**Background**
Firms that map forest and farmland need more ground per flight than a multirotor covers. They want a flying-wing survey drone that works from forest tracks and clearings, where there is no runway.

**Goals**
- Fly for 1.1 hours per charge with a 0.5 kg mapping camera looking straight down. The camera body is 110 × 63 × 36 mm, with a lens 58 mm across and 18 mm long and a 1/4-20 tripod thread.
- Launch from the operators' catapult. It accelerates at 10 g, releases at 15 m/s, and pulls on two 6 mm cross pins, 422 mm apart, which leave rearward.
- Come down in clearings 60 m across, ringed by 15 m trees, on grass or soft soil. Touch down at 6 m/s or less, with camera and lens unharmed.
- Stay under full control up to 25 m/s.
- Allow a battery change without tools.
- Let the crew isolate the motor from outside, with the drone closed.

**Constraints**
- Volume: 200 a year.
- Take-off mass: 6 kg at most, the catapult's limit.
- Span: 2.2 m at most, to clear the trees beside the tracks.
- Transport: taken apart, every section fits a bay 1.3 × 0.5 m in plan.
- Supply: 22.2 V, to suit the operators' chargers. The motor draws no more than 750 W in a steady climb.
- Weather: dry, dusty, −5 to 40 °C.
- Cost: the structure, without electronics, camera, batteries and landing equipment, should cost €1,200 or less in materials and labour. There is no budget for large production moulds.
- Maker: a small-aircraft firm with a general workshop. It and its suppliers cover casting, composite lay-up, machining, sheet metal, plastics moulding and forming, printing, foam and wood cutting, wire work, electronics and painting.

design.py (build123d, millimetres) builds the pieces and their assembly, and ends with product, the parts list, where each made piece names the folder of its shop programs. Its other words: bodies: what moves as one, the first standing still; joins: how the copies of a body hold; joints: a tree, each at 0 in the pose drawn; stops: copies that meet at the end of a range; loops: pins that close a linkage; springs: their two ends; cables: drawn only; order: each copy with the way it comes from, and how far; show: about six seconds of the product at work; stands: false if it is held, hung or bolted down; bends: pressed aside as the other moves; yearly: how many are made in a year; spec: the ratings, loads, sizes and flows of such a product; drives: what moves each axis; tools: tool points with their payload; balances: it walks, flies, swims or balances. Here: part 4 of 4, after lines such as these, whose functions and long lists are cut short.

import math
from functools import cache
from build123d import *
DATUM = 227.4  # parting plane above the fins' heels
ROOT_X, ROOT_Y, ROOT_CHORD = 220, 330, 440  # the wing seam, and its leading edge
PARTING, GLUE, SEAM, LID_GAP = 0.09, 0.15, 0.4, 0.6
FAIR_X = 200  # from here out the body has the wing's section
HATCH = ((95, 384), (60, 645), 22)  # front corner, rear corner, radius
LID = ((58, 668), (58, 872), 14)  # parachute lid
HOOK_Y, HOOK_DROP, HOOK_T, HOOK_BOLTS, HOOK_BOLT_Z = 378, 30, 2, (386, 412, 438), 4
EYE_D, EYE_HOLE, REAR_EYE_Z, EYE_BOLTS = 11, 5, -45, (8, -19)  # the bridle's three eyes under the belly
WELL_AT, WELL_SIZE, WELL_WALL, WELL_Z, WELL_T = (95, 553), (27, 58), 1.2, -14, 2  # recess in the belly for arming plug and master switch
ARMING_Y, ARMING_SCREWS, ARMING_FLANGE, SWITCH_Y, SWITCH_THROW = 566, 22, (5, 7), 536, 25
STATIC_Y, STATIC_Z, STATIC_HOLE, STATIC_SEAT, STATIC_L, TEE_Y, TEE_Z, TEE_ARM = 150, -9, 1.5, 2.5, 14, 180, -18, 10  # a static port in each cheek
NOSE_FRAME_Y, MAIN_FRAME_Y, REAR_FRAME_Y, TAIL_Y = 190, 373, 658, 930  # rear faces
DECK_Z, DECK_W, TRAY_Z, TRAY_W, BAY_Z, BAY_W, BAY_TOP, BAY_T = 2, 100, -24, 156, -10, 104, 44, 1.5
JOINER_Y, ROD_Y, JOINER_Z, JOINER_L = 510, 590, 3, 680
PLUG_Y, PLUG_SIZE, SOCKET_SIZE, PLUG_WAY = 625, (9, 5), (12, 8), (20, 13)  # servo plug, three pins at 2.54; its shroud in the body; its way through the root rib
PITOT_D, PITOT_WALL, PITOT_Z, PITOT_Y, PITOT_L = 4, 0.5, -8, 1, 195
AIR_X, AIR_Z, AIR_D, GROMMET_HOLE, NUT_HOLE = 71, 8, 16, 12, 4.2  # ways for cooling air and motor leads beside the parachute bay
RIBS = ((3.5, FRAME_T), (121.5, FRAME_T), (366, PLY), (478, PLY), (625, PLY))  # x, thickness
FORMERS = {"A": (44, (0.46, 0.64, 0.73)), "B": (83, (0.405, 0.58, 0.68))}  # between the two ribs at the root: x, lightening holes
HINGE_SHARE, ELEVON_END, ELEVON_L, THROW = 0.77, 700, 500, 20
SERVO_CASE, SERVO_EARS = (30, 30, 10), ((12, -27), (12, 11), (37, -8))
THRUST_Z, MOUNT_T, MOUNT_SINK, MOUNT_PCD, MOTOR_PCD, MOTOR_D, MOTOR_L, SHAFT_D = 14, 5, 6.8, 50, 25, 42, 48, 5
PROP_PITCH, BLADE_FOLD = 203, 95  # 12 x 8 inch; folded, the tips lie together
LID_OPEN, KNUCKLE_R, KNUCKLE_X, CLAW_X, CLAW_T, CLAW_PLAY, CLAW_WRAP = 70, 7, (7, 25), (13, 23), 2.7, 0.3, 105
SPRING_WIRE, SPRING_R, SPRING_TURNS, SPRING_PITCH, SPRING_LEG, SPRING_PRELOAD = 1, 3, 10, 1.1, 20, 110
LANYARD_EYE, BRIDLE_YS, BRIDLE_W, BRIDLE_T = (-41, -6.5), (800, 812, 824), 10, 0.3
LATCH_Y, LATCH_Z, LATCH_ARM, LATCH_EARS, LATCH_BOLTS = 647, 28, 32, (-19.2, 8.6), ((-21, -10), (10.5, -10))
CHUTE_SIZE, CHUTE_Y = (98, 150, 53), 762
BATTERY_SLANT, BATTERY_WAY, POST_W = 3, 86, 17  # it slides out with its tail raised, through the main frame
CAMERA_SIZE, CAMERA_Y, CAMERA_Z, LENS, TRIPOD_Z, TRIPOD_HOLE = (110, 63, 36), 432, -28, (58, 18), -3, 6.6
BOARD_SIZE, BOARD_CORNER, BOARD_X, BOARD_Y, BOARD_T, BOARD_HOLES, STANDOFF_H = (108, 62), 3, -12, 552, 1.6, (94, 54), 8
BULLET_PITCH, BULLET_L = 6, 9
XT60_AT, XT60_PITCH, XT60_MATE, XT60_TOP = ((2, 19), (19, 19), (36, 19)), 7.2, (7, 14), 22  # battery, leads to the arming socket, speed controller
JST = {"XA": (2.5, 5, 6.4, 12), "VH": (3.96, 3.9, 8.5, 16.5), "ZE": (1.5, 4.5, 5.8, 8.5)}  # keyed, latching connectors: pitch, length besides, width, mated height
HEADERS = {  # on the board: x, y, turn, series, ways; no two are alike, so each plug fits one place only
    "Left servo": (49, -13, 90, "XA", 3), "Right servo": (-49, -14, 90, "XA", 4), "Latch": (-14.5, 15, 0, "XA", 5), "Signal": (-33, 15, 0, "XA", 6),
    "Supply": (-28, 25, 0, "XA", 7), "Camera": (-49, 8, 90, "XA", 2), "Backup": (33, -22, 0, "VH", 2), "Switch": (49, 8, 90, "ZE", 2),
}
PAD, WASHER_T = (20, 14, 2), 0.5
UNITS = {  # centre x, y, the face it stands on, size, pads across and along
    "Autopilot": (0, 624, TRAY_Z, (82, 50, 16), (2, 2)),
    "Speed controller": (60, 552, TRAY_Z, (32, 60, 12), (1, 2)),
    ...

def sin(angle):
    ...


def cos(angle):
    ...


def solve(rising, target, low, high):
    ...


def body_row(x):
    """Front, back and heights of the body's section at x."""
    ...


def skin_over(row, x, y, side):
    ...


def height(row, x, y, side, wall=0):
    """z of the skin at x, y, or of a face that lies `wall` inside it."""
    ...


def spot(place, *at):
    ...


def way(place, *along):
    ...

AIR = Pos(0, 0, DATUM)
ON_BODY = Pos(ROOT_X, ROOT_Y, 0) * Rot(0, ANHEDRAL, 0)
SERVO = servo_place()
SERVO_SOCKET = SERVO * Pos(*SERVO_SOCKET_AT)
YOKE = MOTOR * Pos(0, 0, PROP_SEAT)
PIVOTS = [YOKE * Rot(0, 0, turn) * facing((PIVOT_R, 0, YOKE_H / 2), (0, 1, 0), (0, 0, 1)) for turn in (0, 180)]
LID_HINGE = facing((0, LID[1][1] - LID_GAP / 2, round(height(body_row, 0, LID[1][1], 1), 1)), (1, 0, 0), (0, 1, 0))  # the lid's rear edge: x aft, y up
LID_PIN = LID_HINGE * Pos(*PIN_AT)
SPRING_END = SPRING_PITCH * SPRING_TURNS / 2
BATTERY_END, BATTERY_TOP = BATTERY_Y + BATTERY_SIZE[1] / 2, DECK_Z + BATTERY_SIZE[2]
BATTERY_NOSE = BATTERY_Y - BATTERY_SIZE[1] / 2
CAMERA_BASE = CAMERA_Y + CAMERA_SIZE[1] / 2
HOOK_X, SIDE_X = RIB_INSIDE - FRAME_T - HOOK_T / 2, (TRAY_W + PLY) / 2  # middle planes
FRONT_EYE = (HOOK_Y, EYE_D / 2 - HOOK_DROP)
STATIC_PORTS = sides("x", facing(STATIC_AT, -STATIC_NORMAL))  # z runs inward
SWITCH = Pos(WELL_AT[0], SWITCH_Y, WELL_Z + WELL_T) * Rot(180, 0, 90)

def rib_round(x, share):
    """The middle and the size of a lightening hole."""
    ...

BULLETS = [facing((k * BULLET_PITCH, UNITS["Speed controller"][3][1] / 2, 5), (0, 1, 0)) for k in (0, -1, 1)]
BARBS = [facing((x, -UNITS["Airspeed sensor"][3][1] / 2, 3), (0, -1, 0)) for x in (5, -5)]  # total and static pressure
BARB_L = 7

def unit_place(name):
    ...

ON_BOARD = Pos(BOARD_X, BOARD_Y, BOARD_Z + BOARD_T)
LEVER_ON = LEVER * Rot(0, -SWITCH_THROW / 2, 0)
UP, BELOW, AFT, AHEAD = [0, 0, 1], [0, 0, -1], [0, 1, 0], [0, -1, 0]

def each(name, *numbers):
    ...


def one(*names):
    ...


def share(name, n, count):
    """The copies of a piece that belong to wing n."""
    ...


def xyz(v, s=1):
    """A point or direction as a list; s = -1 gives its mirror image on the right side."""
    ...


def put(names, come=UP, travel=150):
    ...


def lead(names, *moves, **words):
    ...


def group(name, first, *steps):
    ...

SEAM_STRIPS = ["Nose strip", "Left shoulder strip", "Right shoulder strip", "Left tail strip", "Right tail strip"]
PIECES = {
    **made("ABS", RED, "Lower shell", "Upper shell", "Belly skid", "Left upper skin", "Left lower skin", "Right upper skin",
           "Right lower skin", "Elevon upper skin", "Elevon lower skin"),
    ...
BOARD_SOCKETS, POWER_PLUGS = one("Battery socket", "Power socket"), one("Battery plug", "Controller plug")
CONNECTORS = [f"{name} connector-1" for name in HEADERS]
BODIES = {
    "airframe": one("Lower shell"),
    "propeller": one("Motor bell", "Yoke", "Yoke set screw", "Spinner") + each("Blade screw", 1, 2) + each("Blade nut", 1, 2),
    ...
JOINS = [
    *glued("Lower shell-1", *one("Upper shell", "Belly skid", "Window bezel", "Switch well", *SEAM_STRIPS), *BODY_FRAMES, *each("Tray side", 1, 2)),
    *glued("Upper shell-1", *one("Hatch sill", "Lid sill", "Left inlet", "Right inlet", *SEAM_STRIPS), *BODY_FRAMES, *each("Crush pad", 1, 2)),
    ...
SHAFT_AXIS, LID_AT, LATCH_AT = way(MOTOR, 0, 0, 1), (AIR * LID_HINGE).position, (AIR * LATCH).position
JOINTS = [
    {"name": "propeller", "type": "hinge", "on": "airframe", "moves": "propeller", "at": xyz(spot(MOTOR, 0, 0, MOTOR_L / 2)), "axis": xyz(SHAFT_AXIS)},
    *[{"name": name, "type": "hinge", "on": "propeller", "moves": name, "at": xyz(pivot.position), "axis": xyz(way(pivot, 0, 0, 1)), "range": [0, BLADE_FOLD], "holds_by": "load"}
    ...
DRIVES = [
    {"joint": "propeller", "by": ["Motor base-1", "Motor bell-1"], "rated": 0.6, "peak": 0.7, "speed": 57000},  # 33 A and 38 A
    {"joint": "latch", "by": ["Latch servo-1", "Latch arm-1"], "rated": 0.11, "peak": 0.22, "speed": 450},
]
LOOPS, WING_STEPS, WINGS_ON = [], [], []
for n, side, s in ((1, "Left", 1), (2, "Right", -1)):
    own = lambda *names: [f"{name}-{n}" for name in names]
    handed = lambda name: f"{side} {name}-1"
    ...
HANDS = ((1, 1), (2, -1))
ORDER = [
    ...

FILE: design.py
    group("skeleton", "Main frame-1", put(each("Gate nut", 1, 2), AHEAD, 15), put("@deck", AHEAD, 30), put("Nose frame-1", AHEAD, 20), put("Static tee-1", AHEAD, 20), put("Battery stop-1", UP, 90),
          put("@shelf", AFT, 20), put("@tray", AFT, 30), put("@rear frame", AFT, 20), put("@bay", AFT, 20), put("@firewall", AFT, 20),
          *[put(f"@body rib {n}", [s, 0, 0], 40) for n, s in HANDS], put(one("Main centre sleeve", "Rear centre sleeve"), [1, 0, 0], 460)),
    group("nose strip", "Nose strip-1", *[put(f"Static tube-{k}", way(place, 0, 0, 1), 15) for k, place in enumerate(STATIC_PORTS, 1)]),
    group("well", "Switch well-1", put("Arming socket-1", BELOW, 40), put(each("Socket screw", 1, 2), BELOW, 40),
          lead(one("Master switch", "Switch lever"), (0, 0, 9.5), way(LEVER_ON, 0, 0, -1) * 20), lead("Switch nut-1", (0, 0, -7.2), way(LEVER_ON, 0, 0, 1) * 14, (0, 0, -30))),
    group("hatch", "Hatch-1", put(each("Screw keeper", 1, 2), UP, 20)),

    group("sill", "Hatch sill-1", put(each("Hatch insert", 1, 2), UP, 15)),
    group("lid sill", "Lid sill-1", put("Lid spring-1", AHEAD, 40), put("Lid pin-1", [1, 0, 0], 25)),
    group("top", "Upper shell-1", put(["@sill", "@lid sill", *one("Left inlet", "Right inlet"), *each("Crush pad", 1, 2)], BELOW, 100)),
    group("board", "Power board-1", put(BOARD_SOCKETS + CONNECTORS, UP, 20)),
    group("camera", "Camera cradle-1", put("Camera-1", UP, 60), put("Camera screw-1", AFT, 15)),
    group("latch", "Latch bracket-1", put(one("Latch servo", "Latch arm"), UP, 30), put(each("Latch screw", 1, 2), UP, 30)),
    group("motor", "Motor mount-1", put(one("Motor base", "Motor windings", "Motor bell"), AFT, 20), put(share("Motor screw", 1, 4), AHEAD, 20)),
    *WING_STEPS,
    {"put": ["Lower shell-1"]},
    put("Belly skid-1", BELOW, 40), put("Window bezel-1", UP, 80), put("Window glass-1", UP, 80), put(["@nose strip", "@well", *one(*SEAM_STRIPS[3:])], UP, 80),
    put(one(*SEAM_STRIPS[1:3]), UP, 80), put("@skeleton", UP, 150), put("Pitot tube-1", AHEAD, 210), put("@top", UP, 120),
    lead("@board", (0, 0, 40), (-BOARD_X, 0, 0), (0, 0, 80)), put(share("Board screw", 1, 4), UP, 120),
    lead("@camera", (0, 0, 42), (0, 12, 0), (0, 0, 100)), put(share("Cradle nut", 1, 4), UP, 110),
    put("Parachute-1", UP, 100),
    lead("Parachute lid-1", (0, 0, 40), turn={"at": xyz(LID_AT), "axis": [-1, 0, 0], "angle": CLAW_WRAP}),
    lead("@latch", (0, -45, 0), (0, 0, 70)), put(each("Bracket screw", 1, 2), AHEAD, 25),  # in service the lid is shut with the arm turned aside
    put("@motor", AFT, 30), put(share("Mount screw", 1, 4), AFT, 70), put("Cowl-1", AFT, 110), put(each("Cowl screw", 1, 2), AFT, 70),
    put("Yoke-1", AFT, 40), put("Yoke set screw-1", way(YOKE, 0, 1, 0), 20), put("Spinner-1", AFT, 30),
    *[step for k, pivot in enumerate(PIVOTS, 1) for step in (
        put(f"Blade-{k}", way(pivot, 0, 1, 0), 30), put(f"Blade screw-{k}", way(pivot, 0, 0, 1), 25), put(f"Blade nut-{k}", way(pivot, 0, 0, -1), 12))],
    put(one("Main joiner", "Rear joiner"), [1, 0, 0], 700),
    *WINGS_ON,
    lead("Battery-1", (0, 195 * cos(BATTERY_SLANT), 195 * sin(BATTERY_SLANT)), (0, 0, 90), turn={"at": [0, BATTERY_NOSE, DATUM + BATTERY_TOP], "axis": [1, 0, 0], "angle": BATTERY_SLANT}),
    lead("Battery gate-1", (0, 46, 0), (0, 0, 80)), lead(each("Gate screw", 1, 2), (0, 36, 0), (0, 0, 80)),
    lead(share("Motor plug", 1, 3), (0, 23, 0), (0, 0, 25), (-18, 0, 0), (0, 0, 80)), put(POWER_PLUGS, UP, 110),
    lead("@hatch", (0, -8, 0.7), (0, 0, 60), turn={"at": [0, HATCH[1][1], round(DATUM + height(body_row, 0, HATCH[1][1], 1), 1)], "axis": [-1, 0, 0], "angle": 5}),
    put(each("Hatch screw", 1, 2), UP, 30), put("Arming plug-1", BELOW, 40),
]


def cable(d, finish, *points):
    """A lead through points of the body's frame; a point may carry its direction, else the lead runs on between its neighbours."""
    spots = [Vector(p[:3]) for p in points]
    ways = [Vector(p[3]) if len(p) > 3 else (spots[k] - spots[k - 1]).normalized() + (spots[k + 1] - spots[k]).normalized() for k, p in enumerate(points)]
    return {"d": d, "finish": finish, "through": [["airframe", xyz(p + Vector(0, 0, DATUM)), xyz(v.normalized())] for p, v in zip(spots, ways)]}


def servo_lead(*points):
    """Three cores side by side: signal, plus and minus."""
    spots = [Vector(p[:3]) for p in points]
    runs = [Vector(p[3]) if len(p) > 3 and abs(p[3][2]) < 0.9 else spots[min(k + 1, len(spots) - 1)] - spots[max(k - 1, 0)] for k, p in enumerate(points)]
    beside = [Vector(1, 0, 0) if len(p) > 3 and p[3] == UP else Vector(run.Y, -run.X, 0).normalized() for p, run in zip(points, runs)]
    return [cable(1.2, colour, *[(*(at + across_lead * 1.3 * k), *p[3:]) for p, at, across_lead in zip(points, spots, beside)])
            for k, colour in ((1, "white rubber"), (0, "red rubber"), (-1, "black rubber"))]


def header(name, heading=UP):
    x, y, _, series, _ = HEADERS[name]
    return *spot(ON_BOARD, x, y, JST[series][3]), heading


def pole(socket, s, heading, top=XT60_TOP):
    return *spot(ON_BOARD, XT60_AT[socket][0] + s * XT60_PITCH / 2, XT60_AT[socket][1], top), heading


def end_of(place, length):
    """Where a hose leaves a tube or barb."""
    return *spot(place, 0, 0, length), xyz(way(place, 0, 0, 1))


def back(point):
    return *point[:3], [-c for c in point[3]]


def port(name, dx, dy, heading):
    x, y, z, size = UNITS[name][:4]
    return x + dx, y + dy, z + PAD[2] + size[2] - 3, heading


def wing_lead(s):
    """It lies in a loop behind the root rib, so that its plug pulls out 80 and is latched by hand before the wing goes home."""
    at = lambda place, point, heading: (*xyz(spot(ON_BODY * place, *point), s), xyz(way(ON_BODY * place, *heading), s))
    through = lambda x, share, heading: at(Pos(), (x, *rib_round(x, share)[0]), heading)
    loop = [at(Pos(), point, heading) for point, heading in (((22, 312, -1), (0, 1, 0)), ((27, 352, -2), (1, 0, 0)), ((33, 318, -2), (0, -1, 0)))]
    extension = servo_lead((s * (ROOT_X + 12), PLUG_Y, 0, (s, 0, 0)), *loop, through(FORMERS["A"][0], 0.64, (1, -0.3, 0)), at(Pos(), (63, 260, -7), (0.2, -1, 0)),
                           through(FORMERS["B"][0], 0.405, (1, -0.2, 0.2)), through(RIBS[1][0], 0.375, (1, 0.4, 0)), through(RIBS[2][0], 0.385, (1, 0.5, 0)),
                           at(SERVO_SOCKET, (-15, 0, 0), (1, 0, 0)))
    slack = [at(SERVO, point, heading) for point, heading in (((44, -46, 1), (0, -1, 0.3)), ((34, -53, 5), (-1, 0, 0.1)), ((26, -42, 5), (0, 1, -0.2)))]
    return extension + servo_lead(at(SERVO_SOCKET, (14, 0, 0), (1, 0, 0)), *slack, at(SERVO, (26, 7 - SERVO_CASE[1], 0), (0, 1, 0)))


def phase(k):
    start = spot(AIR.inverse() * unit_place("Speed controller") * BULLETS[k], 0, 0, BULLET_L)
    dx, dz, turn = 2.1 * cos(90 + 120 * k), 2.1 * sin(90 + 120 * k), -20 + 14 * (1, 0, -1)[k]
    return cable(3.5, "black rubber", (*start, AFT), (start.X + 4, 618, dz - 6), (AIR_X + dx, REAR_FRAME_Y - 10, AIR_Z + dz, AFT), (AIR_X + dx, TAIL_Y + 1, AIR_Z + dz, AFT),
                 (AIR_X - 21 + dx / 2, TAIL_Y + 20 + 1.4 * dx, AIR_Z + 1.4 * dz - 4, (-1, 0, -0.1)),
                 (MOTOR_D / 2 * cos(turn), TAIL_Y + MOUNT_T + 4, THRUST_Z + MOTOR_D / 2 * sin(turn), (-1, 0, 0.3)))


def bridle_leg(y, eye, *past):
    """A flat aramid tape: out of the lid's seam, round the left flank and along the belly to its eye. It is taped to the skin, and peels off as the canopy opens."""
    seam, edge = LID[0][0] - LID_GAP / 2, solve(lambda x: -body_row(x)[1], -y, 0, FAIR_X - 20)
    def over(x, y, side):
        point, normal = skin_over(body_row, x, y, side)
        return tuple(point + normal * 2 * BRIDLE_T)
    round_flank = [edge - (edge - seam) * (k / 12) ** 2 for k in range(1, 12)]
    start, run = Vector(round_flank[4], y), Vector((*past, eye)[0][:2]) - Vector(round_flank[4], y)
    belly = [over(*tuple(start + run * (1 - 25 / run.length) * k / 20)[:2], -1) for k in range(1, 21)] + [over(*at, -1) for at in past]
    top = height(body_row, seam, y, 1)
    points = [(CHUTE_SIZE[0] / 2 - 12, y, BAY_Z + CHUTE_SIZE[2], (1, 0, 0.2)), (BAY_W / 2, y, BAY_TOP + 1, (1, 0, 0)), (seam, y, top - 1.4, UP), (seam, y, top, UP), (seam + 2, y, top + 0.8, (1, 0, -0.3)),
              *[over(x, y, 1) for x in round_flank[::-1]], (edge + 1.2, y + 0.6, 0, BELOW), *[over(x, y, -1) for x in round_flank[:5]], *belly, (*eye[:3], eye[3])]
    return cable(BRIDLE_T, "#d8200c fabric", *points)


def front_leg(y, s):
    """It lies on the skin inboard of the catapult's way, and turns out to its eye ahead of the hook's throat."""
    inboard = s * (HOOK_X - 2 * BRIDLE_W)
    return bridle_leg(y, (s * HOOK_X, *FRONT_EYE, (s, -0.4, 0)), *[(inboard, at) for at in HOOK_BOLTS[::-1]], (inboard + s * 4, HOOK_Y + 4))


def lanyard():
    eye = spot(LID_HINGE, *LANYARD_EYE, SPRING_END + 1.3)
    line = cable(1.5, "yellow fabric", (*eye, (1, 0, 0)), (24, 818, 47), (22, 780, 46), (8, CHUTE_Y, BAY_Z + CHUTE_SIZE[2], (-0.4, -1, -0.3)))
    line["through"][0][0] = "lid"
    return line


SIGNAL = "grey rubber"
POLES = ((1, "red rubber"), (-1, "black rubber"))
SENSOR = AIR.inverse() * unit_place("Airspeed sensor")
# Rails: 22.2 V, 40 A peak, from the battery through the board's shunt and the arming plug to the speed controller, which feeds the motor's three phases.
# 6 V, 3 A, from one converter of the board to the two wing servos, each behind a resettable fuse of its own.
# 6 V, 1 A, from a second converter to the parachute latch alone.
# 5 V, 3 A, from the third to the camera, behind a fuse, and to the autopilot, which passes it on to both radios, the satellite receiver and the air-data sensor.
# The converters are fed through a fuse and a diode from each pack, so the 11.1 V backup pack (5 A) takes over when the main one fails. It then also keeps
# the speed controller awake, whose brake folds the blades before the lid opens. The autopilot reads both packs' volts; the backup is charged outside.
# The autopilot's pulses reach the servos through the board, and the speed controller by a lead of its own.
# In the belly, pulling the arming plug cuts the motor, and closing the master switch stops all three converters: a broken switch lead leaves them running.
# No fixed lead crosses the battery's way, 36 to each side of the middle and above the main sleeve.
CABLES = [
    *[cable(4, colour, (24 + s * 2.2, BATTERY_END, 47, AFT), (30 + s * 2.2, 470, 44, AFT), (-2 + s * 2.2, 548, 36), pole(0, s, BELOW)) for s, colour in POLES],
    *[cable(4, colour, pole(2, -s, UP), (42, 569 + 2.2 * s, 23 + 2.2 * s, (1, -0.3, 0)), (58 + 3.6 * s, 545, 19, (0, -1, -0.3)), (58 + 3.6 * s, 529, TRAY_Z + 14, BELOW)) for s, colour in POLES],
    *[cable(4, "red rubber", pole(1, s, UP, 0), (9 + 3.6 * s, 577, 6, (0.3, 0.4, 1)), (32, 583, 19 - 2.2 * s, (1, 0, 0)), (78, 580 + 2.2 * s, 19 - 2.2 * s, (1, -0.3, -0.1)),
            (WELL_AT[0], ARMING_Y + s * XT60_PITCH / 2, WELL_Z + ARMING_FLANGE[0], BELOW)) for s in (-1, 1)],
    *[phase(k) for k in range(3)],
    *servo_lead(header("Left servo"), (46, 549, 4), (66, 574, 9), (SIDE_X, ROD_Y - 3, 17), (120, 614, 4), (ROOT_X - 15, PLUG_Y, 0, (1, 0, 0))), *wing_lead(1),
    *servo_lead(header("Right servo"), (-68, 548, 5), (-90, ROD_Y, 12), (-120, 614, 4), (15 - ROOT_X, PLUG_Y, 0, (-1, 0, 0))), *wing_lead(-1),
    *servo_lead(header("Latch"), (-22, 578, 10), (-16, ROD_Y + 6, 18), (-4, LATCH_Y - 6.1, 16, AFT)),
    cable(2.5, SIGNAL, header("Supply"), (-34, ROD_Y + 2, 13, (0.4, 1, 0)), port("Autopilot", -28, -16, BELOW)),
    cable(2, SIGNAL, header("Signal"), (-46, 582, 16), (-30, 604, 19), (-16, 608, 8), port("Autopilot", -14, -16, BELOW)),
    cable(2, "red rubber", (58, 486, -14, (1, 0, 0)), (68, 496, -2), (54, JOINER_Y, 16, (-0.6, 1, 0)), (40, 526, 10, (-1, 0.3, 0)), (27, 530, 10, (-1, 0, 0)), header("Backup", BELOW)),
    cable(1.5, SIGNAL, header("Switch"), (48, 560, -2, (1, 0, 0)), (80, 540, 8), (90, 537, 11, (1, -0.3, 0)), (*spot(SWITCH, -2.4, 0, -13.9), BELOW)),
    cable(2, SIGNAL, header("Camera"), (-56, 548, 10), (-50, JOINER_Y, 15, AHEAD), (-47, CAMERA_BASE, 0, AHEAD)),
    cable(1.5, SIGNAL, port("Autopilot", -28, 16, UP), (-42, 639, 2, (-1, 0, 0)), port("Control receiver", 0, 14, BELOW)),
    cable(2, SIGNAL, port("Autopilot", -14, 16, UP), (-34, 625, 10), (-58, ROD_Y, 20, AHEAD), (-60, JOINER_Y + 2, 19, AHEAD), port("Telemetry radio", -12, 8, BELOW)),
    cable(2, SIGNAL, port("Autopilot", 0, 16, UP), (-10, 630, 5, (-1, -0.8, 0.2)), (-48, 612, 18), (-84, 545, 24), (-110, 470, 26), (-138, 412, 31, (-1, -0.5, 0)), port("Satellite receiver", 14, 8, BELOW)),
    cable(1.5, SIGNAL, port("Autopilot", 0, -16, UP), (-8, 600, 24, (-1, -0.4, 0.2)), (-62, 570, 26), (-68, JOINER_Y, 22, AHEAD), (-66, 432, 0), (-52, 390, -6), (-16, 388, -8, (1, 0, 0)),
          port("Airspeed sensor", -5, 0, BELOW)),
    cable(1.5, SIGNAL, port("Autopilot", 14, -16, UP), (4, 596, 28, (-1, -0.4, 0.1)), (-42, 570, 30), (-43, JOINER_Y, 19, AHEAD), (-41, CAMERA_BASE, 2, AHEAD)),
    cable(1.5, SIGNAL, port("Autopilot", 28, -16, UP), (38, 603, 0), (47, 597, -12), (48, BOARD_Y + 30, -16, AHEAD)),
    # Silicone hoses 5 x 3, each end pushed 5 onto its tube or barb
    cable(5, "clear", (0, PITOT_Y + PITOT_L, PITOT_Z, AFT), (4, 300, -13), back(end_of(SENSOR * BARBS[0], BARB_L))),
    cable(5, "clear", (0, NOSE_FRAME_Y + 6, TEE_Z, AFT), (-4, 300, -20), back(end_of(SENSOR * BARBS[1], BARB_L))),
    *[cable(5, "clear", end_of(place, STATIC_SEAT + STATIC_L), (s * TEE_ARM, TEE_Y, TEE_Z, (-s, 0, 0))) for s, place in zip((1, -1), STATIC_PORTS)],
    # The bridle's eyes stand round the centre of gravity under the belly, so the canopy rolls the aircraft over: it lands level on its back, fins and camera up
    front_leg(BRIDLE_YS[0], 1), bridle_leg(BRIDLE_YS[1], (0, REAR_FRAME_Y + HOOK_T / 2, REAR_EYE_Z, AHEAD)), front_leg(BRIDLE_YS[2], -1), lanyard(),
]

product = {
    "name": "Flying-wing survey drone",
    "yearly": 200,
    "pieces": PIECES,
    "bodies": BODIES,
    "joins": JOINS,
    "joints": JOINTS,
    "loops": LOOPS,
    "stops": [{"joint": "lid", "at": 0, "between": ["Parachute lid-1", "Lid sill-1"]},
              {"joint": "first blade", "at": BLADE_FOLD, "between": ["Blade-1", "Yoke-1"]}, {"joint": "second blade", "at": BLADE_FOLD, "between": ["Blade-2", "Yoke-1"]}],
    "springs": [{"copy": "Lid spring-1", "from": ["airframe", xyz(spot(AIR * LID_PIN, SPRING_LEG, SPRING_R, -SPRING_END))],
                 "to": ["lid", xyz(spot(AIR * LID_PIN, -SPRING_LEG, SPRING_R, SPRING_END))]}],
    "bends": [[f"Wiper-{n}", f"Elevon lower skin-{n}"] for n in (1, 2)],
    "drives": DRIVES,
    "tools": [{"on": "Camera cradle-1", "at": [0, CAMERA_Y, DATUM + CAMERA_Z - LENS[1]], "payload_kg": 0.5}],
    "balances": True,
    "stands": False,
    "cables": CABLES,
    "order": ORDER,
    "show": [
        {"move": {"first blade": BLADE_FOLD, "second blade": BLADE_FOLD, "propeller": 360}, "seconds": 0.8},
        {"move": {"propeller": 1440, "left elevon": THROW, "right elevon": -THROW}, "seconds": 1, "steady": True},
        {"move": {"propeller": 2520, "left elevon": -THROW, "right elevon": THROW}, "seconds": 1, "steady": True},
        {"move": {"propeller": 3600, "left elevon": THROW, "right elevon": THROW}, "seconds": 1, "steady": True},
        {"move": {"propeller": 3960, "first blade": 0, "second blade": 0, "left elevon": 0, "right elevon": 0}, "seconds": 0.9},
        {"move": {"latch": 90}, "seconds": 0.4},
        {"move": {"lid": LID_OPEN}, "seconds": 0.9},
    ],
    "spec": {"grams": 4500, "size": [2000, None, None], "volts": 22.2, "watts": 750, "run_hours": 1.1,  # the mass is an estimate
             "loads": [{"joint": "left elevon", "newtons": 8}, {"joint": "right elevon", "newtons": 8}, {"joint": "lid", "newtons": 5}]},  # air loads at 25 m/s
}
